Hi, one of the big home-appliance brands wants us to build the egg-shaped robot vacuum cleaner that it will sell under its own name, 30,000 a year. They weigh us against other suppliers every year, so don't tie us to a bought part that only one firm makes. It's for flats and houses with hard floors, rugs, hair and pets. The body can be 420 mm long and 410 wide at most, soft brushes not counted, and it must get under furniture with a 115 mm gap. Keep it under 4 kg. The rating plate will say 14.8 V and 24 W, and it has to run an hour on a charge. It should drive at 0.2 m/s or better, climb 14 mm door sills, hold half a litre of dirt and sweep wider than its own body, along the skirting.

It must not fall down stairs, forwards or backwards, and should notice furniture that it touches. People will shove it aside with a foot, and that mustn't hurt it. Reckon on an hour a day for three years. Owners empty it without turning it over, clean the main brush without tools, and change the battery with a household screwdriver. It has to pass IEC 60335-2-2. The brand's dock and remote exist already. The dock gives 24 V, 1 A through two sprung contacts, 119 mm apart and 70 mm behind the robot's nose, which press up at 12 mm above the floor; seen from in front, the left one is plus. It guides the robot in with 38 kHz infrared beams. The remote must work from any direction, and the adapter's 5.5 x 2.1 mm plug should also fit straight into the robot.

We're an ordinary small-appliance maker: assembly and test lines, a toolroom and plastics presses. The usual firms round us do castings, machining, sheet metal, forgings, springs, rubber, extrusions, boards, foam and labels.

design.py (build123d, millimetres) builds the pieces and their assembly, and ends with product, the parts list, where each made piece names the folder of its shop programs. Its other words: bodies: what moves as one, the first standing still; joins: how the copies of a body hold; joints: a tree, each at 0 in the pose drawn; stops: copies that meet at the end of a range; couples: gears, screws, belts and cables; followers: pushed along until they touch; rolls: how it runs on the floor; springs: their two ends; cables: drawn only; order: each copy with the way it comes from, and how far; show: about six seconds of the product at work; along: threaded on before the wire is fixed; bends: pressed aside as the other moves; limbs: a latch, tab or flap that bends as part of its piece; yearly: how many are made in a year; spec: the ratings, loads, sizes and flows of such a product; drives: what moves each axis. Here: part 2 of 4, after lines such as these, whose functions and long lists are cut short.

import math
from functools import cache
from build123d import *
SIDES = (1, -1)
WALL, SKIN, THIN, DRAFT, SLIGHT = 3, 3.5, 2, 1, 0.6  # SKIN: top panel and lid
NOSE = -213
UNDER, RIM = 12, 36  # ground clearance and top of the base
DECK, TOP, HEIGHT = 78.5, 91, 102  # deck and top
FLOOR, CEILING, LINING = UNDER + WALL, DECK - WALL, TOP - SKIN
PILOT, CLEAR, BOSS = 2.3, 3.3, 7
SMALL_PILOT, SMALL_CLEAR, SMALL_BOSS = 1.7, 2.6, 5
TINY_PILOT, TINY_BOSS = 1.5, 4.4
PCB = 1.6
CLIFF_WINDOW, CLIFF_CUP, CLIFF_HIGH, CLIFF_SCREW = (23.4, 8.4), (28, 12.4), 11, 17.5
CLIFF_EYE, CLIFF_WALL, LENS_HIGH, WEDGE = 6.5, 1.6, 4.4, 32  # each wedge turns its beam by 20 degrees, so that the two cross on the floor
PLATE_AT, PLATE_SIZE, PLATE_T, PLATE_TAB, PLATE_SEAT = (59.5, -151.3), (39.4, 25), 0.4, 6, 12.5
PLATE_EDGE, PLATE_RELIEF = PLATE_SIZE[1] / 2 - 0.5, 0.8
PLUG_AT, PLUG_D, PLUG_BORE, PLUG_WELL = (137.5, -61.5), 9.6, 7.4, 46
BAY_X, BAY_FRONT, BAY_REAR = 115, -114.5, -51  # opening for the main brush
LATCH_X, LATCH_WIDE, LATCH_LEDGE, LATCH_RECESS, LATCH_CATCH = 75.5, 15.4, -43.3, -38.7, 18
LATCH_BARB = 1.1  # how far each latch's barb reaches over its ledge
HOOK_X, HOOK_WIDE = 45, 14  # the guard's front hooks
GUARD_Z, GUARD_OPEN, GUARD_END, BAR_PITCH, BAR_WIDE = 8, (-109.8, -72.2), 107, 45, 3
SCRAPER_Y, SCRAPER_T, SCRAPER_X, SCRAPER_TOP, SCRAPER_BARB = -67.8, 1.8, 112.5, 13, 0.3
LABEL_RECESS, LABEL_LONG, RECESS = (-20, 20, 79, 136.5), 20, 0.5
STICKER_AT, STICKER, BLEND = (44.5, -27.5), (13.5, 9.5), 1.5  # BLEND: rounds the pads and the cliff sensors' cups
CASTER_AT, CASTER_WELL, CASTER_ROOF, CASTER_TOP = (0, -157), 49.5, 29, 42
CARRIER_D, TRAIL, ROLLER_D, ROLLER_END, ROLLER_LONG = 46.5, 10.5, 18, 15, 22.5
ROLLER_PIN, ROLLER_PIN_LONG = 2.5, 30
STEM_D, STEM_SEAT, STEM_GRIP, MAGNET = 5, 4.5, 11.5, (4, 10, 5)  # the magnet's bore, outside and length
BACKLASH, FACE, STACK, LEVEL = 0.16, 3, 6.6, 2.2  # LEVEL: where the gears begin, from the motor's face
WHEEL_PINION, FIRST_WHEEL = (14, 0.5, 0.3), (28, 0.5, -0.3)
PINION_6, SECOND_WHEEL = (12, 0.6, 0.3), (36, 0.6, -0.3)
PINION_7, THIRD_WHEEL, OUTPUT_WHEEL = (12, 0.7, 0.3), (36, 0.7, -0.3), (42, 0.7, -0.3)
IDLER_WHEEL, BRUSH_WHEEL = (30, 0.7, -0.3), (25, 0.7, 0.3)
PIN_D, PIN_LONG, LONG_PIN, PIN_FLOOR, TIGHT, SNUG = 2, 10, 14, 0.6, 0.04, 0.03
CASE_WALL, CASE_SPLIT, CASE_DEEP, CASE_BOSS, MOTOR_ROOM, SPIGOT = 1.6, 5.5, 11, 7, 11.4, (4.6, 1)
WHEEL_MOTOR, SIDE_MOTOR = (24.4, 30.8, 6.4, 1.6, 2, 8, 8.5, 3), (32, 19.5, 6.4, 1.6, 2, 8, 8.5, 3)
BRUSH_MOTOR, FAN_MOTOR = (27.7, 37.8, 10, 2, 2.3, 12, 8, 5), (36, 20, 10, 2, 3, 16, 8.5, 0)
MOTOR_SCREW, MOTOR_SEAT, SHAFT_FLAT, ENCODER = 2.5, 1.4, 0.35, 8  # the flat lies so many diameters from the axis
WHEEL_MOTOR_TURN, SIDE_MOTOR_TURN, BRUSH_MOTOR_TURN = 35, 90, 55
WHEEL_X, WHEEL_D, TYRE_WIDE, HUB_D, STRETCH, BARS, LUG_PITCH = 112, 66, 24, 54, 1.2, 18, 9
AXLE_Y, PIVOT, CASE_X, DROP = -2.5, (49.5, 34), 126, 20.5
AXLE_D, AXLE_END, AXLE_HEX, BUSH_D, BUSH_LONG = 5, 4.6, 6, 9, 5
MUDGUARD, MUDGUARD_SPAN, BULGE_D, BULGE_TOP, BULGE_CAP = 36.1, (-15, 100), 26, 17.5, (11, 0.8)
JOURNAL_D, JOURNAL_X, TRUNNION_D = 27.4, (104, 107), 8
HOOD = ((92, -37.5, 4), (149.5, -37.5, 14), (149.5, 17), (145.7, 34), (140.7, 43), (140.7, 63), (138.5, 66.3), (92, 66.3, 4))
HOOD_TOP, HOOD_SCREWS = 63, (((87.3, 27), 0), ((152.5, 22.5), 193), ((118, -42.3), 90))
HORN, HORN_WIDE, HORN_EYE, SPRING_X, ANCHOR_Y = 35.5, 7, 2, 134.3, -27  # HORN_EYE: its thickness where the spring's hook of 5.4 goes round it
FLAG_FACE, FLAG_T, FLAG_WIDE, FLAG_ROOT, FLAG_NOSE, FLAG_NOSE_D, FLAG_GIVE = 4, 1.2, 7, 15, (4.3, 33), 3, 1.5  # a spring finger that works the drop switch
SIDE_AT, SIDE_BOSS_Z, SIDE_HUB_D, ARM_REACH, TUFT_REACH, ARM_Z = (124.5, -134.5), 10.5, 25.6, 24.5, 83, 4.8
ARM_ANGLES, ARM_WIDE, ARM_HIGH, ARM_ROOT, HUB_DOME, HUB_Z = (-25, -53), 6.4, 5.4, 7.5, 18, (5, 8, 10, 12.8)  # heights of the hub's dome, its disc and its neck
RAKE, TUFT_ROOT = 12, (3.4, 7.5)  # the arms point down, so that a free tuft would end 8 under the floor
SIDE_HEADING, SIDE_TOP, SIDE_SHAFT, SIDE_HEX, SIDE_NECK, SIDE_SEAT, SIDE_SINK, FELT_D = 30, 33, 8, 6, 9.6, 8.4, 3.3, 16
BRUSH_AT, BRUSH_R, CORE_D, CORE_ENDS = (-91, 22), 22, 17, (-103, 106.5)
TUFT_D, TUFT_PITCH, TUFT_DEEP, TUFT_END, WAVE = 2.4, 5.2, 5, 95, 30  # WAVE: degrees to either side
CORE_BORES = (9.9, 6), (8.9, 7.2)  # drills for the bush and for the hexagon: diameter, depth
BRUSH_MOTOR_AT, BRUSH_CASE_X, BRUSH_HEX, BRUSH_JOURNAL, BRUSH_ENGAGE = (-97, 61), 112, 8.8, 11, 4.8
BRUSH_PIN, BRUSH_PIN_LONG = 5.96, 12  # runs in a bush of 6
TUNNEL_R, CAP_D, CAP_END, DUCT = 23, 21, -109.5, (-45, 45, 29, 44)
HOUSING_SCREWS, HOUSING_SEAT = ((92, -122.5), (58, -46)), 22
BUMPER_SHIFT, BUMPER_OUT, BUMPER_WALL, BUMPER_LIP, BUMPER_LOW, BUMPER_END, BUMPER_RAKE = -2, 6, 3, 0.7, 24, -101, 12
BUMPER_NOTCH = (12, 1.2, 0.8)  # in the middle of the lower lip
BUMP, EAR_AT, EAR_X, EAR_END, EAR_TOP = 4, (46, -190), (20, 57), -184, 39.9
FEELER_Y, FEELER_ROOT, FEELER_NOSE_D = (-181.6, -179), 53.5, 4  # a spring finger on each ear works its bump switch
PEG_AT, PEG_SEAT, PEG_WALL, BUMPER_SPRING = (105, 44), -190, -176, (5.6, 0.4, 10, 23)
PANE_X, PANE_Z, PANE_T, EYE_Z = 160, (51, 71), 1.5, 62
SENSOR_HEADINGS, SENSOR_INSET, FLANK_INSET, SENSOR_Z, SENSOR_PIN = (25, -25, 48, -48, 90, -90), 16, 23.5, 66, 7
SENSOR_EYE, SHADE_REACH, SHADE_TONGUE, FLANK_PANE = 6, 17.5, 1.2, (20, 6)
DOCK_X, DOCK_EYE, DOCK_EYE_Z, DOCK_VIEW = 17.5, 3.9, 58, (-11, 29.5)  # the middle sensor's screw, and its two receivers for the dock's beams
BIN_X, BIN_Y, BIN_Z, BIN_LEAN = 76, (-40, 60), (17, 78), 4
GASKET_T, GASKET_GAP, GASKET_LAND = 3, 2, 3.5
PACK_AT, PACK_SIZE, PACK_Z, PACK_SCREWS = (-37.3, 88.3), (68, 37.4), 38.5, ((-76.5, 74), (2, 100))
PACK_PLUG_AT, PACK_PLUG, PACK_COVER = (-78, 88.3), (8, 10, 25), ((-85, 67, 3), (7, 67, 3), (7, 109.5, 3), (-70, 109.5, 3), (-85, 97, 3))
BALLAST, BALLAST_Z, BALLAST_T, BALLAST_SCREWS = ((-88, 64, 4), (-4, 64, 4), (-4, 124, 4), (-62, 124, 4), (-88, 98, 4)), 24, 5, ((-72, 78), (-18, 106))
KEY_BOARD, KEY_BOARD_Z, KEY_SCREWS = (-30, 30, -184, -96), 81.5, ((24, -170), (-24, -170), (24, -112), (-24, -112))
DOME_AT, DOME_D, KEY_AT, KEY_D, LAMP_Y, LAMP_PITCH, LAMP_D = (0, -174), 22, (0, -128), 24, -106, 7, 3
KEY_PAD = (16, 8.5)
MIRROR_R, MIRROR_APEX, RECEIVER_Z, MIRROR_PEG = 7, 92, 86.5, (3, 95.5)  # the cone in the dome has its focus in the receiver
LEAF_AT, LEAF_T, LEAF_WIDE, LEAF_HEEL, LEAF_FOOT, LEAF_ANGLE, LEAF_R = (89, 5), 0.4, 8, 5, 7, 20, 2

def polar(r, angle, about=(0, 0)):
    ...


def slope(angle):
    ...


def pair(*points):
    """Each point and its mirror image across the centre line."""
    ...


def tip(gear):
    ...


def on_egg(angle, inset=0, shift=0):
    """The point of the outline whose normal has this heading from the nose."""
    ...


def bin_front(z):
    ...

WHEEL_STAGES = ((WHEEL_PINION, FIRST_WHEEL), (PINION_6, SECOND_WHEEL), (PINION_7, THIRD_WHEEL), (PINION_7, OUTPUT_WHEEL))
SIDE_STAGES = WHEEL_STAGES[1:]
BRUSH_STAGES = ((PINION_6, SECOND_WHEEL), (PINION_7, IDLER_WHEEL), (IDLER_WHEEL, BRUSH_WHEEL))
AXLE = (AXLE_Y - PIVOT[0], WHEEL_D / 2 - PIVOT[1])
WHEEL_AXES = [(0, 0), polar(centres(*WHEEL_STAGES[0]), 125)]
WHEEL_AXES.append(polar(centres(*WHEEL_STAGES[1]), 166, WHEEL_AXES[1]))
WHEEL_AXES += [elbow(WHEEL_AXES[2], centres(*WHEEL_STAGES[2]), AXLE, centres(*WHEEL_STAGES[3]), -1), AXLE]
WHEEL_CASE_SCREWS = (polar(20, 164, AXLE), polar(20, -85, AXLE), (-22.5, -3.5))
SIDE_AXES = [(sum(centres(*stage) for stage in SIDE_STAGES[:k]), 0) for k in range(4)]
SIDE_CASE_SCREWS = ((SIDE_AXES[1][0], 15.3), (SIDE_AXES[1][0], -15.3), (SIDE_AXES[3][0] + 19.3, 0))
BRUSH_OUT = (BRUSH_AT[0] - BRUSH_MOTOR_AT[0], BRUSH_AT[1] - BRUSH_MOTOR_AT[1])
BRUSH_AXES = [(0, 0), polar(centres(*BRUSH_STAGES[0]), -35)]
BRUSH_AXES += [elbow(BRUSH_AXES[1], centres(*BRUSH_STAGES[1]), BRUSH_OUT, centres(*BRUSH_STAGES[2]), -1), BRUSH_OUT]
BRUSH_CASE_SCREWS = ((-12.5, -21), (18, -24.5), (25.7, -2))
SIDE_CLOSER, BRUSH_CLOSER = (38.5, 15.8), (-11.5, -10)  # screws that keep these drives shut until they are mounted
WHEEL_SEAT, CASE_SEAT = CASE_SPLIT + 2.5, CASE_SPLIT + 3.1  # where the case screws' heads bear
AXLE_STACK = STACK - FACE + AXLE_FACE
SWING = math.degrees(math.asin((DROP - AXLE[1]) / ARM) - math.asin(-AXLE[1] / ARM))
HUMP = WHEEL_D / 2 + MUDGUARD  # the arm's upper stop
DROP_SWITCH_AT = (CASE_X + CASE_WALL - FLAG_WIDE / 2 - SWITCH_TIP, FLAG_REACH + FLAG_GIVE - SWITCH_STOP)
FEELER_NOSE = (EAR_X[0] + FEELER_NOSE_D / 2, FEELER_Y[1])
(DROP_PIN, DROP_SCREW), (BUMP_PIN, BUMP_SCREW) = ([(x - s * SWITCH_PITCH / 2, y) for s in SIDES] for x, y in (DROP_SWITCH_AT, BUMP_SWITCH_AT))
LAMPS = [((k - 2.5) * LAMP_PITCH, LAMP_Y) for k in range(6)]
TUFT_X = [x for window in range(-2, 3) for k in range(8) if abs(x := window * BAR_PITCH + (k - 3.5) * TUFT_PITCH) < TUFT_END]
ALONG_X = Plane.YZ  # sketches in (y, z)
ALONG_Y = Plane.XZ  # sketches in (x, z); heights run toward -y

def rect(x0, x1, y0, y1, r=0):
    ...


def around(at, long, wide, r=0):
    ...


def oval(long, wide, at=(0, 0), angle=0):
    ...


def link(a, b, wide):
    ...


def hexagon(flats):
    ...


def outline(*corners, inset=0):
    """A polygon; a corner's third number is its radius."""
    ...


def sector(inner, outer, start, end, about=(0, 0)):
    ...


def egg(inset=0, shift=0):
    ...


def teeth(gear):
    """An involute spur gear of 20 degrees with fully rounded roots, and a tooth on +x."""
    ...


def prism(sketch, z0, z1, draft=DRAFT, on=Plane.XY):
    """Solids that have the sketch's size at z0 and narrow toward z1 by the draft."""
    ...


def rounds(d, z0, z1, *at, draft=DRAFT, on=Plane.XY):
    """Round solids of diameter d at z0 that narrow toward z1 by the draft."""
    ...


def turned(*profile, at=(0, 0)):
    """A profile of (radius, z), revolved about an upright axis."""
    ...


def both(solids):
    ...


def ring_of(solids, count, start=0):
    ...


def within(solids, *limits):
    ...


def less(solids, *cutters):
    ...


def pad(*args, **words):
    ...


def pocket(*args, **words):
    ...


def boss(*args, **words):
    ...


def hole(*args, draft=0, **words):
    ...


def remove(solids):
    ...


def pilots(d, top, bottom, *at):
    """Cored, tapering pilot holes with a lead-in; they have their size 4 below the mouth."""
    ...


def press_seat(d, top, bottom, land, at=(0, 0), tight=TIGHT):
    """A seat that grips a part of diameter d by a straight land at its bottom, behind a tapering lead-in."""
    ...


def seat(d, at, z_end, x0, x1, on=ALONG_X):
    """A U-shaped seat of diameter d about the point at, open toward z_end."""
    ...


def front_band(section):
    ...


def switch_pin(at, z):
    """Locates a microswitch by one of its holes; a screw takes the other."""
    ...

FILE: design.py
@cache
def make_dome():
    """Cover of the infrared receiver."""
    r, low = DOME_D / 2, LINING
    with BuildPart() as dome:
        add(turned((r - 1.5, low - 1.5), (r + 2, low - 1.5), (r + 2, low), (r, low), (r - 0.3, HEIGHT, 8), (0, HEIGHT), (0, HEIGHT - 1.5), (r - 1.8, HEIGHT - 1.5, 6.5)))
        boss(MIRROR_PEG[0], MIRROR_PEG[1], HEIGHT - 1, draft=-SLIGHT)
    return dome.part


@cache
def make_dome_mirror():
    """Its hollow flank is a parabola, which folds level rays from all round down into the receiver."""
    p = MIRROR_APEX - RECEIVER_Z
    flank = [(r, RECEIVER_Z + math.sqrt(p * p + 2 * p * r)) for r in (0.3, MIRROR_R / 2, MIRROR_R)]
    top = flank[2][1] + 1
    with BuildPart() as cone:
        with BuildSketch(Plane.XZ):
            with BuildLine():
                ThreePointArc(*flank)
                Polyline(flank[2], (MIRROR_R, top), (0, top), (0, flank[0][1]), flank[0])
            make_face()
        revolve(axis=Axis.Z)
        hole(MIRROR_PEG[0] + 0.1, MIRROR_PEG[1], top, draft=-SLIGHT)
    return cone.part


@cache
def make_sensor_shade():
    x, edge, axis = SENSOR_EYE + 3.3, SENSOR_BOARD[3] + 0.1, PCB + 2
    with BuildPart() as shade:
        pad(rect(-x, x, edge - 2.7, SHADE_REACH), PCB, axis + 3.1)
        pad(rect(-x, x, edge, SHADE_REACH), PCB, axis - 2.8, 0)
        pocket(rect(-2.7, 2.7, 0, SHADE_REACH + 1), PCB + SHADE_TONGUE, axis + 4, -DRAFT)
        pad(rect(-3.2, 3.2, -3, edge, 1), PCB, PCB + SHADE_TONGUE, 0)
        remove([*shade_arches(), *shade_bores()])
        hole(SMALL_CLEAR, PCB, axis)
    return shade.part


def shade_arches():
    """Over the rims of LED and phototransistor."""
    return both(prism(rect(SENSOR_EYE - 2.3, SENSOR_EYE + 2.3, 4, SENSOR_BOARD[3] + 0.1), PCB, PCB + 4.1))


def shade_bores():
    return rounds(3.4, -SENSOR_BOARD[3] + 0.1, -70, *pair((SENSOR_EYE, PCB + 2)), draft=0, on=ALONG_Y)


@cache
def make_key_lens():
    """Touch key and the six indicators' light guides."""
    low = LINING
    with BuildPart() as lens:
        pad(rect(-20.5, 20.5, KEY_AT[1] - 15, LAMP_Y + 4, 3), low - 1.5, low, 0)
        add([*rounds(KEY_D, low, TOP, KEY_AT), *rounds(LAMP_D, low, TOP, *LAMPS), *rounds(LAMP_D, low - 1, KEY_BOARD_Z + PCB + 1.5, *LAMPS)])
        hole(KEY_D - 3.4, low - 2, TOP - 1.7, KEY_AT, draft=DRAFT)
    return lens.part


@cache
def make_key_pad():
    """Conductive foam, squeezed by a quarter, carries the touch from the key to the board's electrode."""
    with BuildPart() as foam:
        boss(KEY_PAD[0], 0, KEY_PAD[1], draft=0)
    return foam.part


@cache
def make_flank_window():
    long, wide = FLANK_PANE
    with BuildPart() as window:
        pad(oval(long + 2, wide + 2), -1.2, 0, 0)
        pad(oval(long - 0.1, wide - 0.1), 0, WALL + 0.2, 0)
        pocket(oval(long - 2.6, wide - 2.6), -2, 1.2)
    return window.part


def ear_slots():
    """For the guide post, with side play for a knock on one corner, and the gap that frees the spring finger."""
    x, y = EAR_AT
    gap = outline((EAR_X[0] - 1, EAR_END), (FEELER_ROOT, EAR_END, 1), (FEELER_ROOT, FEELER_Y[0], 1), (EAR_X[0] - 1, FEELER_Y[0]))
    return both([*prism(oval(6.1 + BUMP, 6.6, (x, y - BUMP / 2), 90), -40, EAR_TOP + 0.3, 0), *prism(gap, EAR_TOP + 0.3, -40, -SLIGHT)])


def bumper_notch():
    y = NOSE + BUMPER_SHIFT - BUMPER_LIP - 0.9
    return prism(rect(-BUMPER_NOTCH[0] / 2, BUMPER_NOTCH[0] / 2, y - BUMPER_NOTCH[1], y, 0.5), BUMPER_LOW + BUMPER_NOTCH[2], -40, 0)


def pane_band(grow):
    skin = front_band(rect(BUMPER_OUT - PANE_T, BUMPER_OUT + 10 * grow, PANE_Z[0] - 5, PANE_Z[1] + 5))
    return within(skin, *prism(rect(-PANE_X - grow, PANE_X + grow, PANE_Z[0] - grow, PANE_Z[1] + grow, 4), 130, 230, -0.5, ALONG_Y))


def bumper_span():
    """Its ends lean forward toward the top."""
    ends = [(BUMPER_END - (z - BUMPER_LOW) * slope(BUMPER_RAKE), z) for z in (-30, 130)]
    return prism(outline((-300, -30), *ends, (-300, 130)), -250, 250, 0, ALONG_X)


@cache
def make_bumper():
    inner = BUMPER_OUT - BUMPER_WALL
    channel = outline((BUMPER_LIP, BUMPER_LOW), (BUMPER_OUT, BUMPER_LOW + 0.2, 3), (BUMPER_OUT, DECK - 0.2, 3), (BUMPER_LIP, DECK),
                      (BUMPER_LIP, DECK - 2.2), (inner, DECK - 2.4), (inner, BUMPER_LOW + 2.4), (BUMPER_LIP, BUMPER_LOW + 2.2))
    inside = prism(egg(-inner - 1, BUMPER_SHIFT), BUMPER_LOW, DECK, 0)
    with BuildPart() as bumper:
        add(within(front_band(channel), *bumper_span()))
        # Guide ears, rests on the base's rim and spring pegs
        plate = prism(rect(*EAR_X, RIM + 0.05, EAR_TOP), 218, -FEELER_Y[1] - FEELER_NOSE_D, 0.5, ALONG_Y)
        plan = prism(rect(0, 70, -230, FEELER_Y[1]), RIM, EAR_TOP + 1, 0)[0].fuse(*rounds(FEELER_NOSE_D, RIM, EAR_TOP + 1, FEELER_NOSE, draft=0))
        ear = within(plate, plan)
        rest = prism(rect(156, 168, RIM + 0.05, RIM + 3), 156, 127, 0.5, ALONG_Y)
        peg = [*rounds(7.4, 198, -PEG_SEAT, PEG_AT, on=ALONG_Y), *rounds(4.2, 191, -PEG_WALL - THIN, PEG_AT, draft=0.5, on=ALONG_Y)]
        add(both(within([*ear, *rest, *peg], *inside)))
        hole(2.1, 173, 192, *pair(PEG_AT), draft=SLIGHT, on=ALONG_Y)
        remove([*ear_slots(), *bumper_notch()])
        remove(pane_band(0.2))
        views = [around((on_egg(angle, -inner)[0], EYE_Z), 26 * math.cos(math.radians(angle)) + 2, 10, 2) for angle in SENSOR_HEADINGS[:4]]
        remove([s for view in (*views, rect(*DOCK_VIEW, DOCK_EYE_Z - 4, EYE_Z + 5, 2)) for s in prism(view, 225, 135, 0.5, ALONG_Y)])
    return bumper.part


@cache
def make_bumper_window():
    """Passes infrared; the hole lies ahead of the dock's two receivers."""
    with BuildPart() as window:
        add(pane_band(0))
        hole(5, 210, 230, (0, DOCK_EYE_Z), on=ALONG_Y)
    return window.part


def lens_block(play):
    """The right one of a cliff window's two chambers."""
    x0, x1, y = CLIFF_WALL / 2 + play, CLIFF_WINDOW[0] / 2 - 1.2 - play, CLIFF_WINDOW[1] / 2 - 1.1 - play
    return prism(outline((x0, -y, 0.3), (x1, -y, y - 0.2), (x1, y, y - 0.2), (x0, y, 0.3)), 0, LENS_HIGH, SLIGHT)


@cache
def make_cliff_holder():
    """Opaque, with a chamber each for emitter and receiver; the wall between them reaches from the board to the window's face."""
    long, wide = CLIFF_WINDOW
    with BuildPart() as holder:
        pad(oval(long - 0.2, wide - 0.2), WALL, 0, 0)
        pad(oval(long + 1.6, wide + 1.6), WALL, CLIFF_HIGH, -DRAFT)
        remove(both(lens_block(0)))
        hole(4.3, LENS_HIGH, CLIFF_HIGH, *pair((CLIFF_EYE, 0)), draft=-SLIGHT)
        pocket(rect(-3.2, 3.2, -2.4, 2.4), CLIFF_HIGH + 1, CLIFF_HIGH - 2.5)  # room for the socket's pins
    return holder.part


@cache
def make_cliff_lens():
    """Flat outside."""
    near, far = CLIFF_EYE - 2.3, CLIFF_EYE + 2.5
    thin = LENS_HIGH - (far - near) * slope(WEDGE)
    with BuildPart() as lens:
        add(lens_block(0.1))
        pocket(outline((near, LENS_HIGH), (far, thin), (12, thin), (12, LENS_HIGH + 1), (near, LENS_HIGH + 1)), -5, 5, 0, ALONG_Y)
    return lens.part


@cache
def make_plug():
    """Hides a screw of the frame."""
    with BuildPart() as plug:
        add(turned((0, 0), (PLUG_D / 2, 0, 0.3), (PLUG_D / 2, 1), (PLUG_BORE / 2 + 0.15, 1), (PLUG_BORE / 2 + 0.15, 3.8), (PLUG_BORE / 2 - 0.5, 5), (2, 5), (1.9, 1.6), (0, 1.6)))
    return plug.part


def charging_plate(folded):
    """The plate lies under z = 0; its tabs rise through the base and are folded over its floor."""
    t, r, edge, high = PLATE_T, PLATE_T, PLATE_EDGE, FLOOR - PLATE_SEAT
    if folded:
        tab = outline((edge - 3, -t), (edge, -t, r + t), (edge, high + t, r + t), (edge - 3.5, high + t), (edge - 3.5, high), (edge - t, high, r), (edge - t, 0, r), (edge - 3, 0))
    else:
        top = high - r + math.pi / 2 * (r + t / 2) + 3.5 - r - t
        tab = outline((edge - 3, -t), (edge, -t, r + t), (edge, top), (edge - t, top), (edge - t, 0, r), (edge - 3, 0))
    with BuildPart() as plate:
        pad(around((0, 0), *PLATE_SIZE, 0.5), -t, 0, 0)
        remove(ring_of(prism(rect(-PLATE_TAB / 2 - PLATE_RELIEF, PLATE_TAB / 2 + PLATE_RELIEF, edge - 1.4, edge + 2), -1, 1, 0), 2))  # bend reliefs
        add(ring_of(prism(tab, -PLATE_TAB / 2, PLATE_TAB / 2, 0, ALONG_X), 2))
    return plate.part


@cache
def make_charging_plate():
    return charging_plate(True)


@cache
def make_label():
    with BuildPart() as label:
        pad(around((0, 0), LABEL_RECESS[1] - LABEL_RECESS[0] - 1, LABEL_LONG, 2), 0, 0.2, 0)
    return label.part


@cache
def make_sticker():
    with BuildPart() as sticker:
        with BuildSketch():
            Ellipse(STICKER[0] / 2, STICKER[1] / 2)
        extrude(amount=0.2)
    return sticker.part


@cache
def make_ballast():
    """It loads the drive wheels and lightens the nose, which has to climb sills."""
    with BuildPart() as plate:
        pad(outline(*BALLAST), 0, BALLAST_T, 0)
        hole(BALLAST_T, 0, BALLAST_T, *BALLAST_SCREWS)
    return plate.part


@cache
def make_battery_cover():
    with BuildPart() as cover:
        pad(outline(*PACK_COVER), DECK, DECK + WALL)
        add([s for way in SIDES for s in prism(around((PACK_AT[0] + way * 20, PACK_AT[1]), 1.4, PACK_SIZE[1] + 1.6), DECK + 1, PACK_Z + PACK_SIZE[1] + 0.1)])
        hole(CLEAR, DECK, DECK + WALL, *PACK_SCREWS)
    return cover.part


def leaf_arm():
    """The straight length of the lid's leaf spring."""
    turn = math.radians(LEAF_ANGLE)
    return (LINING - DECK - LEAF_T - LEAF_R * (1 - math.cos(turn))) / math.sin(turn)


@cache
def make_lid_spring():
    """Lifts the lid ajar when the button lets it go."""
    centre = (LEAF_FOOT, LEAF_R + LEAF_T)
    root = [polar(r, LEAF_ANGLE - 90, centre) for r in (LEAF_R, LEAF_R + LEAF_T)]
    with BuildPart() as leaf:
        for section in (rect(-LEAF_HEEL, LEAF_FOOT, 0, LEAF_T), sector(LEAF_R, LEAF_R + LEAF_T, -90, LEAF_ANGLE - 90, centre), outline(*root, *[polar(leaf_arm(), LEAF_ANGLE, p) for p in root[::-1]])):
            pad(section, -LEAF_WIDE / 2, LEAF_WIDE / 2, 0, ALONG_Y)
        hole(SMALL_CLEAR, -1, 1)
    return leaf.part


# Gears and gear cases
# Teeth, pins and journals get a PAO grease for plastics, NLGI 2, before each case is shut


def keyed_bore(shaft, flat_from, top):
    """For a motor's shaft with its flat."""
    return less(rounds(shaft - SNUG, 0, top, draft=0), *prism(rect(SHAFT_FLAT * shaft - SNUG / 2, 3, -3, 3), flat_from, top, 0))


def pinion(gear, shaft):
    """The flat drives it; its hub reaches to the cover, so that it can't work off."""
    with BuildPart() as wheel:
        pad(teeth(gear), 0, FACE + 0.4, 0)
        boss(shaft + 2.6, FACE, STACK)
        remove(keyed_bore(shaft, 0, STACK))
    return wheel.part


def cluster(wheel, small, high=STACK):
    with BuildPart() as gear:
        pad(teeth(wheel), 0, FACE, 0)
        pad(teeth(small), FACE, high, 0)
        hole(PIN_D + 0.15, 0, high)
    return gear.part


@cache
def make_wheel_pinion():
    return pinion(WHEEL_PINION, WHEEL_MOTOR[4])


@cache
def make_side_pinion():
    return pinion(PINION_6, SIDE_MOTOR[4])


@cache
def make_brush_pinion():
    return pinion(PINION_6, BRUSH_MOTOR[4])


@cache
def make_first_gear():
    return cluster(FIRST_WHEEL, PINION_6)


@cache
def make_second_gear():
    return cluster(SECOND_WHEEL, PINION_7)


@cache
def make_third_gear():
    return cluster(THIRD_WHEEL, PINION_7)


@cache
def make_long_gear():
    """The wheels' third gear, with a pinion as wide as the axle's gear."""
    return cluster(THIRD_WHEEL, PINION_7, AXLE_STACK)


@cache
def make_idler_gear():
    with BuildPart() as gear:
        pad(teeth(IDLER_WHEEL), STACK - FACE, STACK, 0)
        boss(5, STACK - FACE, 0)
        hole(PIN_D + 0.15, 0, STACK)
    return gear.part


@cache
def make_axle_gear():
    with BuildPart() as gear:
        pad(teeth(OUTPUT_WHEEL), STACK - FACE, AXLE_STACK, 0)
        remove(turned((5, AXLE_STACK), (5.1, STACK), (11, STACK), (11.1, AXLE_STACK)))  # cored to a web
        boss(9.8, STACK - FACE, 0)
        pocket(hexagon(AXLE_HEX + 0.1), 0, 4, 0)
        hole(AXLE_D + 0.15, 0, AXLE_STACK)
    return gear.part


@cache
def make_side_shaft_gear():
    """Output gear with its journals and the hexagon for the brush; z = 0 is the motor's face."""
    shoulder, end = SIDE_TOP - HUB_Z[3], SIDE_TOP - SIDE_SEAT
    with BuildPart() as gear:
        pad(teeth(OUTPUT_WHEEL), LEVEL, LEVEL + FACE, 0)
        add([*rounds(7, LEVEL, 0, draft=0), *rounds(9.8, LEVEL + FACE, LEVEL + STACK), *rounds(SIDE_SHAFT, LEVEL + STACK, shoulder, draft=0.5)])
        pad(hexagon(SIDE_HEX), shoulder, end, 0.5)
        hole(4, 0, shoulder - 2, draft=DRAFT)
        remove(pilots(SMALL_PILOT, end, shoulder - 3))
    return gear.part


@cache
def make_brush_drive_gear():
    """Output gear with the hexagon that turns the roller; z = 0 is the motor's face."""
    shoulder = CORE_ENDS[1] + 0.2 - BRUSH_CASE_X
    with BuildPart() as gear:
        pad(teeth(BRUSH_WHEEL), LEVEL + STACK - FACE, LEVEL + STACK, 0)
        add([*rounds(8, LEVEL + STACK, CASE_DEEP, draft=0), *rounds(13, LEVEL + STACK - FACE, LEVEL), *rounds(BRUSH_JOURNAL, LEVEL, shoulder, draft=0.5)])
        pad(hexagon(BRUSH_HEX), shoulder, shoulder - 0.2 - BRUSH_ENGAGE, 0)
        hole(5.4, CASE_DEEP, shoulder - 6, draft=0.5)
    return gear.part


def rooms(axes, stages):
    """Each axis of a train with the radius that its gear needs."""
    return list(zip(axes, (MOTOR_ROOM, *[tip(wheel) + 0.6 for _, wheel in stages])))


def case_half(axes, stages, screws, motor, screw_angle, extras=()):
    """The half that carries the motor and the gears' pins, which are pressed in; spigots round the screws locate the cover. z = 0 is the motor's face."""
    with BuildPart() as case:
        add([*[s for at, r in rooms(axes, stages) for s in rounds(2 * (r + CASE_WALL), 0, CASE_SPLIT, at)], *rounds(CASE_BOSS, 0, CASE_SPLIT, *screws), *extras])
        remove([s for at, r in rooms(axes, stages) for s in rounds(2 * r, CASE_SPLIT, CASE_WALL, at)])
        hole(2 * MOTOR_ROOM - 0.4, MOTOR_SEAT, 3)
        boss(4.6, 1, LEVEL - 0.1, *axes[1:-1], draft=0)
        remove([s for at in axes[1:-1] for s in press_seat(PIN_D, LEVEL - 0.1, PIN_FLOOR, 1.2, at, SNUG)])
        d, high = SPIGOT
        add([s for at in screws for s in turned((0, CASE_SPLIT), (d / 2, CASE_SPLIT), (d / 2, CASE_SPLIT + high - 0.3), (d / 2 - 0.3, CASE_SPLIT + high), (0, CASE_SPLIT + high), at=at)])
        hole(motor[2] + 0.1, -1, 3)
        hole(MOTOR_SCREW + 0.3, -1, 3, polar(motor[6], screw_angle), polar(-motor[6], screw_angle))
    return case.part


def pin_socket(at, stack=STACK, long=PIN_LONG):
    """In the cover, with a funnel that catches the pin's end, and play for the scatter of the two mouldings."""
    mouth, r, end = LEVEL + stack + 0.2, (PIN_D + 0.15) / 2, PIN_FLOOR + long + 0.2
    return turned((0, mouth - 1), (r + 0.5, mouth - 1), (r + 0.5, mouth), (r, mouth + 0.5), (r, end), (0, end), at=at)


def cover_half(axes, stages, screws, head_seat, extras=()):
    """The half that closes a gear case, and shuts the pins in."""
    with BuildPart() as cover:
        add([*[s for at, r in rooms(axes, stages) for s in rounds(2 * (r + CASE_WALL) - 0.2, CASE_SPLIT, CASE_DEEP, at)], *rounds(CASE_BOSS - 0.2, CASE_SPLIT, CASE_DEEP, *screws), *extras])
        remove([s for at, r in rooms(axes, stages) for s in rounds(2 * r, CASE_SPLIT, CASE_DEEP - CASE_WALL, at)])
        boss(4.6, LEVEL + STACK + 0.2, CASE_DEEP + 1, *axes[1:-1], draft=0)
        remove([s for at in axes[1:-1] for s in pin_socket(at)])
        hole(SPIGOT[0] + 0.15, CASE_SPLIT, CASE_SPLIT + SPIGOT[1] + 0.1, *screws)
        hole(SMALL_CLEAR + 0.1, 4, 12, *screws, draft=DRAFT)
        hole(4.6, head_seat, 20, *screws, draft=-DRAFT)
    return cover.part


# Wheel modules; the case's z = 0 is the motor's face, and its origin the arm's pivot


@cache
def make_right_wheel_case():
    start, end = MUDGUARD_SPAN
    inboard = WHEEL_X - TYRE_WIDE / 2 + 1 - CASE_X
    shoulder = JOURNAL_X[1] + 0.4 - CASE_X
    flange = within(turned((0, 0), (MUDGUARD, 0), (MUDGUARD, CASE_WALL, BLEND), (0, CASE_WALL), at=AXLE), *prism(sector(17, MUDGUARD + 1, start, end, AXLE), 0, CASE_WALL, 0))
    front, rear = FLAG_FACE, FLAG_FACE + FLAG_T
    flag = outline((front - 1.5, 12.8), (rear + 1.5, 11), (rear + 1.5, 12.4), (rear, FLAG_ROOT - 0.7, 2), (rear, FLAG_NOSE[1]), (front, FLAG_NOSE[1]), (front, FLAG_ROOT, 2), (front - 1.5, 13.6))
    with BuildPart() as case:
        add(case_half(WHEEL_AXES, WHEEL_STAGES, WHEEL_CASE_SCREWS, WHEEL_MOTOR, WHEEL_MOTOR_TURN, [*flange, *rounds(JOURNAL_D + 1.8, 0, CASE_WALL, draft=0)]))
        pad(sector(MUDGUARD - 1.9, MUDGUARD, start, end, AXLE), 0, inboard, 0.5)
        # Sleeve round the motor, which is the inboard journal, and the drop switch's flag
        add(less([*rounds(JOURNAL_D + 1.8, 0, shoulder, draft=SLIGHT), *rounds(JOURNAL_D, shoulder, JOURNAL_X[0] - 1 - CASE_X)], *rounds(WHEEL_MOTOR[0] + 0.1, 0, -30, draft=-SLIGHT)))
        for side in (CASE_WALL, CASE_WALL - FLAG_WIDE):
            pad(flag, 0, side, 0.5)
            boss(FLAG_NOSE_D, 0, side, FLAG_NOSE, draft=0.5)
        boss(BUSH_D + 4, LEVEL - 0.1, -6, AXLE)
        remove(press_seat(BUSH_D, LEVEL - 0.1, LEVEL - 0.1 - BUSH_LONG, 3, AXLE))
        hole(AXLE_D + 0.7, 0, -7, AXLE, draft=DRAFT)
        remove(pilots(SMALL_PILOT, CASE_SPLIT + SPIGOT[1], -1, *WHEEL_CASE_SCREWS))
    return case.part


@cache
def make_left_wheel_case():
    with BuildPart() as case:
        add(make_right_wheel_case())
        mirror(about=Plane.XY, mode=Mode.REPLACE)
    return case.part


def horn():
    """The lever for the suspension's spring."""
    return prism(link((0, 10), (0, HORN), HORN_WIDE), CASE_SPLIT, CASE_DEEP, 0.5)


def horn_reliefs():
    """They thin the horn's end from both sides, to an eye for the spring's hook."""
    middle, plan = SPRING_X - CASE_X, around((0, HORN + 3), HORN_WIDE + 2, 10)
    return [prism(plan, middle + s * HORN_EYE / 2, end, 0)[0] for s, end in ((1, CASE_DEEP + 1), (-1, CASE_SPLIT))]


@cache
def make_right_wheel_cover():
    low_boss = rounds(CASE_BOSS + 0.1, CASE_SPLIT, 15, WHEEL_CASE_SCREWS[1], draft=SLIGHT)
    seat_z, pin = LEVEL + AXLE_STACK + 0.2, WHEEL_AXES[3]
    roof, last_stage = seat_z + 0.4, ((AXLE, tip(OUTPUT_WHEEL) + 0.6), (pin, tip(PINION_7) + 0.6))
    with BuildPart() as cover:
        add(cover_half(WHEEL_AXES, WHEEL_STAGES, WHEEL_CASE_SCREWS, WHEEL_SEAT, [*horn(), *low_boss]))
        # Deeper over the last stage, with a shoulder that slopes up to the bulge and its cap
        add([s for at, r in last_stage for s in turned((0, CASE_DEEP - 1), (r + 1.3, CASE_DEEP - 1), (r + 1.2, roof + 0.9, 1), (r - 2.6, roof + 2), (0, roof + 2), at=at)])
        add(turned((0, CASE_DEEP - 1), (BULGE_D / 2 + 0.2, CASE_DEEP - 1), (BULGE_D / 2, BULGE_TOP, 1.5), (0, BULGE_TOP), at=AXLE))
        boss(BULGE_CAP[0], BULGE_TOP, BULGE_TOP + BULGE_CAP[1], AXLE, draft=30)
        remove([s for at, r in last_stage for s in rounds(2 * r, CASE_SPLIT, roof, at)])
        hole(BULGE_D - 2 * CASE_WALL, seat_z, BULGE_TOP - CASE_WALL, AXLE, draft=DRAFT)
        boss(BUSH_D + 4, seat_z, BULGE_TOP - 1, AXLE, draft=-DRAFT)
        remove(press_seat(BUSH_D, seat_z, seat_z + BUSH_LONG, 3, AXLE))
        hole(AXLE_D + 0.8, 8, 20, AXLE, draft=DRAFT)
        boss(4.6, seat_z, PIN_FLOOR + LONG_PIN + 1.4, pin, draft=0)
        remove(pin_socket(pin, AXLE_STACK, LONG_PIN))
        add([*rounds(TRUNNION_D + 3.5, CASE_DEEP, CASE_DEEP + 1.3, draft=0), *rounds(TRUNNION_D + 0.05, CASE_DEEP, CASE_DEEP + 4)])
        hole(4, 8, 20, draft=DRAFT)
        pocket(link((0, 16), (0, HORN - 6), HORN_WIDE - 2 * CASE_WALL), CASE_SPLIT, CASE_DEEP - CASE_WALL)
        remove(horn_reliefs())
        hole(3.2, 4, 12, (0, HORN))
    return cover.part

@cache
def make_left_wheel_cover():
    with BuildPart() as cover:
        add(make_right_wheel_cover())
        mirror(about=Plane.XY, mode=Mode.REPLACE)
    return cover.part


def axle_profile(collar):
    """Knurled end for the wheel, journal, collar, journal; z = 0 is the motor's face."""
    r, end = AXLE_D / 2 - 0.02, AXLE_END / 2
    return [(0, -22), (end - 0.4, -22), (end, -21.3), (end, -8), (r, -7.5), (r, LEVEL), (collar, LEVEL), (collar, LEVEL + 4), (r, LEVEL + 4), (r, 17.8), (r - 0.5, 18.3), (0, 18.3)]


@cache
def make_axle():
    with BuildPart() as axle:
        add(turned(*axle_profile(AXLE_HEX / 2 - 0.2)))
        pad(hexagon(AXLE_HEX), LEVEL, LEVEL + 4, 0)
    return axle.part


@cache
def make_wheel_hub():
    """z runs outboard from the tyre's middle."""
    r, half = HUB_D / 2, TYRE_WIDE / 2
    floor = CASE_X - 22 - WHEEL_X
    with BuildPart() as hub:
        add(turned((0, -half + 1), (r - 6, -half + 1), (r - 3, -half - 1.5), (r + 1.5, -half - 1.5), (r + 1.5, -half), (r + 0.11, -half), (r - 0.11, half), (r - 2, half),
                   (r - 2.4, -half + 1.6), (r - 5.5, -half + 3), (4.9, -half + 3), (4.6, 7), (0, 7)))
        add(ring_of(prism(rect(4, r - 2, -0.8, 0.8), -half + 1.2, 1, 0.5), 6))  # spokes and keys for the tyre
        add(ring_of(prism(rect(r - 1, r + 1, -1.2, 1.2), -half, half, 0.5), 6, 30))
        remove(press_seat(AXLE_END, 7, floor, 7.5))
    return hub.part


@cache
def make_tyre():
    r, half, pitch = WHEEL_D / 2, TYRE_WIDE / 2, 360 / BARS
    shoulders = turned((20, -half), (r - 0.6, -half), (r, -half + 0.6), (r, half - 0.6), (r - 0.6, half), (20, half))
    bar = within(prism(around((0, 0), 10, TYRE_WIDE + 5), r - 3, r, 32, ALONG_X), *rounds(WHEEL_D - 2.4, -half, half, draft=0))
    lugs = within([s for k in (-1, 0, 1) for s in prism(around((0, k * LUG_PITCH), 7, 7.6), r - 1.6, r + 1, 32, ALONG_X)], *shoulders)
    with BuildPart() as tyre:
        boss(WHEEL_D - 4.8, -half, half, draft=0)
        add(ring_of([bar[0].fuse(*lugs)], BARS, pitch / 2))
        hole(HUB_D - STRETCH + 0.2, -half, half, draft=SLIGHT)  # stretched over the hub
        remove(ring_of(prism(rect(HUB_D / 2 - 1, HUB_D / 2 + 1.05, -1.25, 1.25), -half, half, 0.5), 6, 30))
    return tyre.part


def hood_notches():
    """For the motor, and for the arm's two journals."""
    low = PIVOT[1] - 1
    return [*seat(WHEEL_MOTOR[0] + 2, PIVOT, low, 90, 96), *seat(JOURNAL_D + 0.4, PIVOT, low, JOURNAL_X[0] - 1, JOURNAL_X[1] + 1), *seat(TRUNNION_D + 0.3, PIVOT, low, 137, 143)]


@cache
def make_right_wheel_housing():
    """Covers the wheel, and holds the arm's journals down in the base's cradles."""
    low = PIVOT[1]
    horn_stop = PIVOT[0] - HORN_WIDE / 2 / math.cos(math.radians(SWING)) - (HOOD_TOP - low) * slope(SWING)
    with BuildPart() as hood:
        pad(outline(*HOOD), low, HOOD_TOP)
        pad(rect(93.5, 130.2, -29, 25.5, 3), HOOD_TOP, HUMP + THIN)
        add([s for at, angle in HOOD_SCREWS for s in prism(link(at, polar(6, angle, at), 8), low, low + WALL, 0)])
        pocket(outline(*HOOD, inset=THIN), low, HOOD_TOP - THIN)
        pocket(rect(95.5, 128.2, -27, 23.5, 1), HOOD_TOP - 3, HUMP)
        pad(rect(JOURNAL_X[0] + 0.3, JOURNAL_X[1] - 0.3, 38.8, 65), low, HOOD_TOP - 1, -0.5)
        remove(hood_notches())
        # The spring's anchor, which ends just under the deck; the drop switch's pin and boss; slots for horn and flag
        pad(around((SPRING_X, ANCHOR_Y - 2.2), 3, 4.4, 1), CEILING - 0.3, HOOD_TOP - 1, -0.5)
        add([*switch_pin(DROP_PIN, HOOD_TOP), *rounds(TINY_BOSS, HOOD_TOP - 9, HOOD_TOP - 1, DROP_SCREW, draft=-SLIGHT)])
        remove(pilots(TINY_PILOT, HOOD_TOP, HOOD_TOP - 8, DROP_SCREW))
        pocket(rect(CASE_X + CASE_SPLIT - 0.6, CASE_X + CASE_DEEP + 0.6, horn_stop - 0.03, PIVOT[0] + 5), HOOD_TOP + 1, HOOD_TOP - 2.5, 0)
        pocket(rect(CASE_X + CASE_WALL - FLAG_WIDE - 0.8, CASE_X + CASE_WALL + 0.8, DROP_SWITCH_AT[1] + 5.6, PIVOT[0] + 8), HOOD_TOP + 1, HOOD_TOP - 2.5, 0)
        hole(CLEAR, low, low + WALL, *[at for at, _ in HOOD_SCREWS])
    return hood.part


@cache
def make_left_wheel_housing():
    with BuildPart() as hood:
        add(make_right_wheel_housing())
        mirror(about=Plane.YZ, mode=Mode.REPLACE)
    return hood.part


# Caster; the carrier's origin lies on the floor under the swivel


def carrier_pin_holes():
    return both(rounds(ROLLER_PIN - TIGHT, ROLLER_LONG / 2 - 1, 60, (TRAIL, ROLLER_D / 2), draft=0, on=ALONG_X))


def carrier_moulding():
    r, top, axis = CARRIER_D / 2, CASTER_ROOF - 3, ROLLER_D / 2
    dome = lambda t, z: turned((0, 5.5 + t), (9, 5.5 + t, 22 - t), (r - t - 0.2, 13 + t * 0.55, 7 - t), (r - t, z), (0, z))
    slot = lambda t: [(ROLLER_LONG / 2 + 0.4 + t, TRAIL - 8 - t), (ROLLER_LONG / 2 + 0.4 + t, TRAIL + 8 + t), (0, TRAIL + axis + 1.6 + t, 30),
                      (-ROLLER_LONG / 2 - 0.4 - t, TRAIL + 8 + t), (-ROLLER_LONG / 2 - 0.4 - t, TRAIL - 8 - t), (0, TRAIL - axis - 1.6 - t, 30)]
    with BuildPart() as carrier:
        add(dome(0, top))
        add([s for x in (-10, 0, 10) for s in prism(outline((0.5, 5), (0.5, 9), (-12.5, 11), (-12.5, 7.6 + abs(x) / 5), (-5, 5 + abs(x) / 20)), x - 0.9, x + 0.9, 0, ALONG_X)])
        add(both(seat(5.4, (TRAIL, axis), 13, ROLLER_LONG / 2, ROLLER_PIN_LONG / 2 + 0.3)))  # cheeks for the pin
        remove(less(dome(THIN, top + 1), *prism(outline(*slot(THIN + 0.5)), 0, ROLLER_D + 3)))
        boss(8.4, CASTER_ROOF - 1, 7, draft=-0.5)  # for the stem
        over_roller = prism(outline((-2, 8), (TRAIL - 4.7, ROLLER_D + 0.8), (-2, ROLLER_D + 0.8)), -5, 5, 0, ALONG_X)
        remove(less(prism(outline(*slot(0.15)), 4, ROLLER_D + 0.8, 0.5), *over_roller))
        hole(STEM_SEAT - 0.8, CASTER_ROOF - 1, CASTER_ROOF - 1 - STEM_GRIP, draft=SLIGHT)
        remove(carrier_pin_holes())
    return carrier.part


@cache
def make_caster_carrier():
    floor = CASTER_ROOF - 1.3 - STEM_GRIP
    with BuildPart() as carrier:
        add(carrier_moulding())
        for end, draft in ((CASTER_ROOF, 0), (floor - 1.3, 59)):  # drilled for the stem
            hole(STEM_SEAT, floor, end, draft=draft)
    return carrier.part


@cache
def make_caster_roller():
    half, bore = ROLLER_LONG / 2, ROLLER_PIN / 2 + 0.08
    with BuildPart() as roller:
        with BuildSketch(Plane.XZ):
            with BuildLine():
                ThreePointArc((ROLLER_END / 2, -half), (ROLLER_D / 2, 0), (ROLLER_END / 2, half))
                Polyline((ROLLER_END / 2, half), (bore + 0.12, half), (bore, 0), (bore + 0.12, -half), (ROLLER_END / 2, -half))
            make_face()
        revolve(axis=Axis.Z)
        for s in SIDES:  # cored from both ends; the magnet lies on the hub at one of them
            remove(less(rounds(MAGNET[1] + 0.3, s * half, s, draft=SLIGHT), *rounds(5.4, s * (half - MAGNET[2] - 0.2), 0, draft=-SLIGHT)))
    return roller.part


def pin_profile(d, long):
    """A pin that is knurled where it is pressed in, from z = 0."""
    return [(0, 0), (0.42 * d, 0), (d / 2, 0.1 * d), (d / 2, long - 0.1 * d), (0.42 * d, long), (0, long)]


@cache
def make_roller_pin():
    with BuildPart() as pin:
        add(turned(*pin_profile(ROLLER_PIN, ROLLER_PIN_LONG)))
    return pin.part


def stem_profile():
    """Head, journal and knurled end."""
    r, end, head = STEM_D / 2 - 0.03, (STEM_SEAT + TIGHT) / 2, CASTER_TOP - CASTER_ROOF + 1.4
    return [(0, -STEM_GRIP), (end - 0.4, -STEM_GRIP), (end, 0.6 - STEM_GRIP), (end, 0), (r, 0.4), (r, head), (4.2, head), (4.2, head + 1.3), (3.8, head + 1.7), (0, head + 1.7)]


@cache
def make_caster_stem():
    with BuildPart() as stem:
        add(turned(*stem_profile()))
    return stem.part


# Side brushes; the gear case's z runs down from the motor's face


@cache
def make_side_gear_case():
    with BuildPart() as case:
        add(case_half(SIDE_AXES, SIDE_STAGES, (*SIDE_CASE_SCREWS, SIDE_CLOSER), SIDE_MOTOR, SIDE_MOTOR_TURN))
        remove(pilots(SMALL_PILOT, CASE_SPLIT + SPIGOT[1], -1, SIDE_CLOSER))
        boss(10, 1, LEVEL - 0.1, SIDE_AXES[-1], draft=0)
        hole(7.2, -1, 3, SIDE_AXES[-1])
        hole(SMALL_CLEAR, -1, 7, *SIDE_CASE_SCREWS)
        hole(4.6, SIDE_SINK, -1, *SIDE_CASE_SCREWS, draft=-DRAFT)
    return case.part


@cache
def make_side_gear_tray():
    with BuildPart() as tray:
        add(cover_half(SIDE_AXES, SIDE_STAGES, (*SIDE_CASE_SCREWS, SIDE_CLOSER), 19))
        hole(4.6, CASE_SEAT, 20, SIDE_CLOSER, draft=-DRAFT)
        boss(SIDE_SHAFT + 4.4, LEVEL + STACK + 0.2, SIDE_TOP - SIDE_BOSS_Z - WALL - 1.7, SIDE_AXES[-1], draft=0.5)
        hole(SIDE_SHAFT + 0.2, 8, 25, SIDE_AXES[-1], draft=0.5)
    return tray.part


@cache
def make_felt_washer():
    """Keeps dust from the side brush's journal."""
    with BuildPart() as washer:
        boss(FELT_D, 0, 2, draft=0)
        hole(SIDE_SHAFT, 0, 2)
    return washer.part


def arm_axis(x):
    return Vector(x, 0, ARM_Z + (ARM_REACH - x) * slope(RAKE))


def spider():
    """Three raked arms on a ring, which lies in a groove of the hub."""
    half, top = ARM_WIDE / 2, HUB_Z[2]
    section = outline((-half, ARM_Z - ARM_HIGH / 2, 1), (half, ARM_Z - ARM_HIGH / 2, 1), (half, ARM_Z + ARM_HIGH / 2), (-half, ARM_Z + ARM_HIGH / 2)).face()
    arm = Solid.extrude(section.moved(Pos(ARM_REACH) * ALONG_X.location), arm_axis(ARM_ROOT - 1) - arm_axis(ARM_REACH))
    arm = less(within([arm], *rounds(3 * ARM_REACH, 0, top, draft=0)), *rounds(2 * ARM_ROOT - 0.4, 0, top, draft=0))
    return turned((SIDE_NECK / 2 + 0.2, top), (SIDE_NECK / 2 + 0.3, top - 2.4), (ARM_ROOT, top - 2.4), (ARM_ROOT + 0.1, top))[0].fuse(*ring_of(arm, 3)).solids()


def tuft_root(long):
    """The round bundle, from its end inside the arm."""
    start = arm_axis(ARM_REACH - TUFT_ROOT[1])
    return Solid.make_cylinder(TUFT_ROOT[0] / 2, long, Plane(start, x_dir=REAR, z_dir=arm_axis(ARM_REACH) - start))


def side_hub_body():
    low, disc, top, neck = HUB_Z
    return turned((0, low), (HUB_DOME / 2 - 2.2, low, 3), (HUB_DOME / 2, disc), (SIDE_HUB_D / 2, disc), (SIDE_HUB_D / 2 - 0.1, top),
                  (SIDE_NECK / 2, top), (SIDE_NECK / 2 - 0.05, neck), (0, neck))


@cache
def make_side_brush_hub():
    with BuildPart() as hub:
        add(side_hub_body())
        remove(spider())
        pocket(hexagon(SIDE_HEX + 0.1), HUB_Z[3], SIDE_SEAT, 0.5)
        hole(SMALL_CLEAR, 1, HUB_Z[3])
        hole(5.4, 1, SIDE_SEAT - 1.4)
    return hub.part


@cache
def make_side_brush_arms():
    """Soft, so that they fold away at a rug's edge or a sill; moulded over the hub and the tufts' roots."""
    with BuildPart() as arms:
        add(spider())
        remove(ring_of([tuft_root(2 * TUFT_ROOT[1])], 3))
    return arms.part


@cache
def make_side_tuft():
    strands = []
    for row, count in ((-1, 4), (0, 5), (1, 4)):
        for k in range(count):
            across = k - (count - 1) / 2
            stations = ((ARM_REACH, arm_axis(ARM_REACH).Z, 0.68, 0.28), ((ARM_REACH + TUFT_REACH) / 2, 1.8, 1.6, 0.43), (TUFT_REACH, 1.2, 2.5, 0.58))
            strands.append(Solid.make_loft([Wire.make_circle(r, Plane((x, across * spread, z + row * 0.62), x_dir=REAR, z_dir=RIGHT)) for x, z, spread, r in stations], ruled=True))
    with BuildPart() as tuft:
        add(tuft_root(TUFT_ROOT[1] + 1.2))
        add(strands)
    return tuft.part


# Main brush; the roller's axis is x


def tuft_places():
    """One row: each tuft stands out radially along its z, and the row waves about +z."""
    return [Pos(x) * Rot(-WAVE * math.cos(math.pi * x / BAR_PITCH), 0, 0) for x in TUFT_X]


def drilled(d, mouth, floor):
    """A blind hole along z, with its drill's point."""
    way = math.copysign(1, floor - mouth)
    return turned((0, mouth - way), (d / 2, mouth - way), (d / 2, floor), (0, floor + way * d / 2 * slope(31)))


@cache
def make_brush_core():
    """Solid rod; the tufting machine drills it two tufts' diameters deep."""
    with BuildPart() as core:
        boss(CORE_D, *CORE_ENDS, draft=0, on=ALONG_X)
        for end, way, (d, deep) in zip(CORE_ENDS, SIDES, CORE_BORES):
            remove([s.moved(ALONG_X.location) for s in drilled(d, end, end + way * deep)])
        pocket(hexagon(BRUSH_HEX + 0.1), CORE_ENDS[1], CORE_ENDS[1] - BRUSH_ENGAGE - 0.4, 0, ALONG_X)
        remove([s.moved(Rot(90 * k, 0, 0) * place) for s in drilled(TUFT_D, CORE_D / 2, CORE_D / 2 - TUFT_DEEP) for k in range(4) for place in tuft_places()])
    return core.part


@cache
def make_tuft_row():
    """One wave of nylon tufts, whose tips touch a hard floor and comb any pile."""
    r, floor = (TUFT_D + TIGHT) / 2, CORE_D / 2 - TUFT_DEEP
    tuft = turned((0, floor), (r, floor), (r, CORE_D / 2 + 0.5), (2.3, BRUSH_R - 0.15), (0, BRUSH_R))[0]
    with BuildPart() as row:
        add([tuft.moved(place) for place in tuft_places()])
    return row.part


@cache
def make_brush_cap():
    """Idle end, with a hair shield over the core's end; z = 0 is its outer face."""
    thick = CORE_ENDS[0] - 0.3 - CAP_END
    with BuildPart() as cap:
        boss(CAP_D, thick + 2, 0, draft=0.5)
        hole(CORE_D + 0.8, thick + 3, thick)
        remove(less(rounds(CAP_D - 3.6, 0, thick - 1.8), *rounds(10, 0, thick, draft=-DRAFT)))
        remove(press_seat(BRUSH_PIN, thick, 1.2, 4.5))
    return cap.part


@cache
def make_brush_pin():
    with BuildPart() as pin:
        add(turned(*pin_profile(BRUSH_PIN, BRUSH_PIN_LONG)))
    return pin.part


@cache
def make_brush_gear_case():
    with BuildPart() as case:
        add(case_half(BRUSH_AXES, BRUSH_STAGES, (*BRUSH_CASE_SCREWS, BRUSH_CLOSER), BRUSH_MOTOR, BRUSH_MOTOR_TURN))
        remove(pilots(SMALL_PILOT, CASE_SPLIT + SPIGOT[1], -1, BRUSH_CLOSER))
        boss(BRUSH_JOURNAL + 3.4, LEVEL - 0.1, -4, BRUSH_OUT, draft=0.5)
        hole(BRUSH_JOURNAL + 0.22, 3, -5, BRUSH_OUT, draft=0.5)
        hole(SMALL_CLEAR + 0.1, 7, -1, *BRUSH_CASE_SCREWS, draft=DRAFT)
    return case.part


@cache
def make_brush_gear_cover():
    with BuildPart() as cover:
        add(cover_half(BRUSH_AXES, BRUSH_STAGES, (*BRUSH_CASE_SCREWS, BRUSH_CLOSER), CASE_SEAT))
        boss(11.5, LEVEL + STACK + 0.2, CASE_DEEP - 1, BRUSH_OUT, draft=0)
        hole(8.2, 8, 12, BRUSH_OUT)
        boss(6.4, CASE_DEEP - 1, BRUSH_MOTOR[5] + 1.8)  # over the motor's shaft
        hole(3.4, 8, BRUSH_MOTOR[5] + 0.6, draft=DRAFT)
    return cover.part


def tunnel(grow, x0, x1):
    low = FLOOR + 0.1 - (grow == 0)
    return seat(2 * (TUNNEL_R + grow), BRUSH_AT, low, x0, x1)


def duct_bore():
    return prism(rect(*DUCT, 3), -BIN_Y[0] - 45, -BRUSH_AT[0] - 3, 0.5, ALONG_Y)


def housing_ports():
    """The gear case's pilot and screw holes in the end wall."""
    screws = [(BRUSH_MOTOR_AT[0] + y, BRUSH_MOTOR_AT[1] + z) for y, z in BRUSH_CASE_SCREWS]
    return [*rounds(BRUSH_JOURNAL + 3.5, BRUSH_CASE_X + 1, 105, BRUSH_AT, draft=0, on=ALONG_X), *rounds(SMALL_PILOT, BRUSH_CASE_X + 1, 105.5, *screws, draft=0, on=ALONG_X)]


def housing_notches():
    return both(prism(rect(HOOK_X - HOOK_WIDE / 2 - 0.6, HOOK_X + HOOK_WIDE / 2 + 0.6, BAY_FRONT - 4, BAY_FRONT + 3), FLOOR - 1, FLOOR + 2.4, 3))


@cache
def make_brush_housing():
    """Tunnel over the roller, with the duct to the bin."""
    low, end_wall = FLOOR + 0.1, BRUSH_CASE_X - 4.4
    mouth = outline((BRUSH_AT[0], 20), (bin_front(20) - GASKET_GAP, 20), (bin_front(60) - GASKET_GAP, 60), (BRUSH_AT[0], 60))
    land = GASKET_LAND + 0.7
    duct = within(prism(rect(DUCT[0] - land, DUCT[1] + land, DUCT[2] - land + 0.3, DUCT[3] + land - 0.3, 5), -BRUSH_AT[0] - 6, -BIN_Y[0] - 5, 0.5, ALONG_Y), *prism(mouth, -60, 60, 0, ALONG_X))
    ear_z = BRUSH_MOTOR_AT[1] + BRUSH_CASE_SCREWS[2][1]
    with BuildPart() as housing:
        add(within(tunnel(THIN, -120, BRUSH_CASE_X), *prism(rect(-BAY_X - THIN, 120, -130, -50), low, 60, 0.5)))
        add(within(prism(outline((-84, 40), (-77, ear_z + 4, 3), (-67.5, ear_z + 4, 3), (-66.2, 22)), end_wall, BRUSH_CASE_X, 0, ALONG_X), *prism(rect(end_wall, 120, -130, -50), low, 70, 0.5)))
        add(within(prism(outline((-113.5, 30), (-113, 44, 3), (-103, 44)), end_wall, BRUSH_CASE_X, 0, ALONG_X), *prism(rect(end_wall, 120, -130, -50), low, 70, 0.5)))
        add(duct)
        for x, y in pair(*HOUSING_SCREWS):  # sockets over the base's bosses
            pad(link((x, y), (x, BRUSH_AT[0]), BOSS + 2.6), low, low + THIN, 0)
            boss(BOSS + 3.8, low, HOUSING_SEAT + WALL, (x, y))
        room = within(tunnel(0, -120, 120), *prism(rect(-BAY_X, end_wall, -130, -50), low - 1, 60, 0.5))
        cradle = less(prism(rect(CAP_END + 1.5, CAP_END + 3.5, -130, -50), low, 60, -0.5), *seat(CAP_D + 0.2, BRUSH_AT, low - 1, -120, -100))
        remove(less(room, *cradle))
        remove([*duct_bore(), *housing_ports(), *housing_notches(), *rounds(BOSS + 0.2, HOUSING_SEAT, low - 1, *pair(*HOUSING_SCREWS), draft=-DRAFT),
                *rounds(CLEAR, HOUSING_SEAT - 1, HOUSING_SEAT + 4, *pair(*HOUSING_SCREWS), draft=0)])
    return housing.part


def latch_section():
    """The guard's U-shaped spring with its barb, in (y, z)."""
    a, b, barb, top, t = BAY_REAR - 0.3, LATCH_LEDGE - 0.3, LATCH_LEDGE + LATCH_BARB, 29, 1.5
    return outline((a - t, UNDER), (a, UNDER), (a + 0.3, top - t, 2), (b - t - 0.3, top - t, 2), (b - t, UNDER - 0.5), (b - 0.1, UNDER - 0.5), (b, LATCH_CATCH + 0.05), (barb, LATCH_CATCH + 0.05),
                   (barb, LATCH_CATCH + 0.7), (b - 0.05, LATCH_CATCH + 4), (b - 0.15, top, 3.4), (a - t + 0.4, top, 3.4))


def guard_room():
    """The trough under the roller."""
    front, floor = BAY_FRONT + 0.4, GUARD_Z + THIN
    section = outline((front + 1.8, FLOOR + 1), (front + 1.9, UNDER - 0.2), (GUARD_OPEN[0], floor), (GUARD_OPEN[1] + 0.5, floor), (SCRAPER_Y - 0.6, FLOOR + 1))
    return prism(section, -BAY_X - 1, BAY_X + 1, 0, ALONG_X)


@cache
def make_brush_guard():
    x, front, rear, (open_front, open_rear), z = BAY_X - 0.4, BAY_FRONT + 0.4, BAY_REAR - 0.4, GUARD_OPEN, GUARD_Z
    body = outline((front, FLOOR), (front + 0.1, UNDER - 1), (front + 3, z), (SCRAPER_Y, z), (SCRAPER_Y, z - 2), (-59.3, z - 2), (-56, z + 2), (rear - 0.1, z + 2), (rear, FLOOR))
    channel = outline((-65.6, FLOOR + 1), (-65, z), (-60.2, z), (-57, z + 4), (rear - 1.8, z + 4), (rear - 1.7, FLOOR + 1))
    hook = outline(*[(front + y, FLOOR + up) for y, up in ((1.7, -1), (1.6, 1.9), (-1.6, 1.9), (-2.4, 0.8), (-2.4, 0.05), (0, 0.05), (0, 0), (0.3, -1))])
    cap_low = BRUSH_AT[1] - CAP_D / 2 - 0.1
    with BuildPart() as guard:
        pad(body, -x, x, 0, ALONG_X)
        add(prism(outline((x, front - 1), (x, rear + 0.2, 4.8), (-x, rear + 0.2, 4.8), (-x, front - 1)), FLOOR, z - 3), mode=Mode.INTERSECT)
        remove(guard_room())
        remove(within(prism(channel, -x, x, 0, ALONG_X), *prism(rect(-x + 3, x - 3, -70, -40), FLOOR + 1, z - 1)))
        edges = [-GUARD_END - BAR_WIDE / 2, *[(k - 1.5) * BAR_PITCH for k in range(4)], GUARD_END + BAR_WIDE / 2]
        remove([s for a, b in zip(edges, edges[1:]) for s in prism(rect(a + BAR_WIDE / 2, b - BAR_WIDE / 2, open_front, open_rear), z - 1, z + 3, 0)])
        add([s for at in edges[1:-1] for s in prism(rect(at - BAR_WIDE / 2, at + BAR_WIDE / 2, front + 1.2, SCRAPER_Y - 1.6), z + THIN, BRUSH_AT[1] - CORE_D / 2 - 0.9)])
        pocket(around((0, SCRAPER_Y), 2 * SCRAPER_X, SCRAPER_T), SCRAPER_TOP, z - 3, -SLIGHT)
        # Rest and stop for the roller's cap, wall at the drive end, hooks and latches
        add([*prism(rect(CAP_END, -GUARD_END - 0.2, BRUSH_AT[0] - 4, BRUSH_AT[0] + 4), z + 1, cap_low), *prism(rect(CAP_END - 2.1, CAP_END - 0.2, BRUSH_AT[0] - 9, BRUSH_AT[0] + 9), z + 1, 18),
             *prism(rect(GUARD_END + 0.7, GUARD_END + 2.5, front + 1.5, open_rear + 4), z + 1, FLOOR - 0.6)])
        add(both(prism(hook, HOOK_X - HOOK_WIDE / 2, HOOK_X + HOOK_WIDE / 2, 0, ALONG_X)))
        add(both(within(prism(latch_section(), LATCH_X - 8, LATCH_X + 8, 0, ALONG_X), *prism(rect(LATCH_X - 7.3, LATCH_X + 7.3, -60, -35), UNDER - 1, 30, 0.5))))
    return guard.part


def scraper_section():
    """Its root has a barb on each side, which the guard's groove squeezes by a quarter."""
    y, half, z = SCRAPER_Y, SCRAPER_T / 2 + 0.05, GUARD_Z
    front, rear = ([(y + s * (half + out), SCRAPER_TOP - down) for out, down in ((0, 0), (SCRAPER_BARB, 1.2), (0, 1.4))] for s in (-1, 1))
    return [*front, (y - half - 0.05, z - 2), (y - 5.8, 0.9), (y - 5, 0.3), (y + half + 0.06, z - 2.7), *rear[::-1]]


@cache
def make_scraper():
    with BuildPart() as scraper:
        pad(outline(*scraper_section()), -SCRAPER_X - 0.05, SCRAPER_X + 0.05, 0, ALONG_X)
    return scraper.part
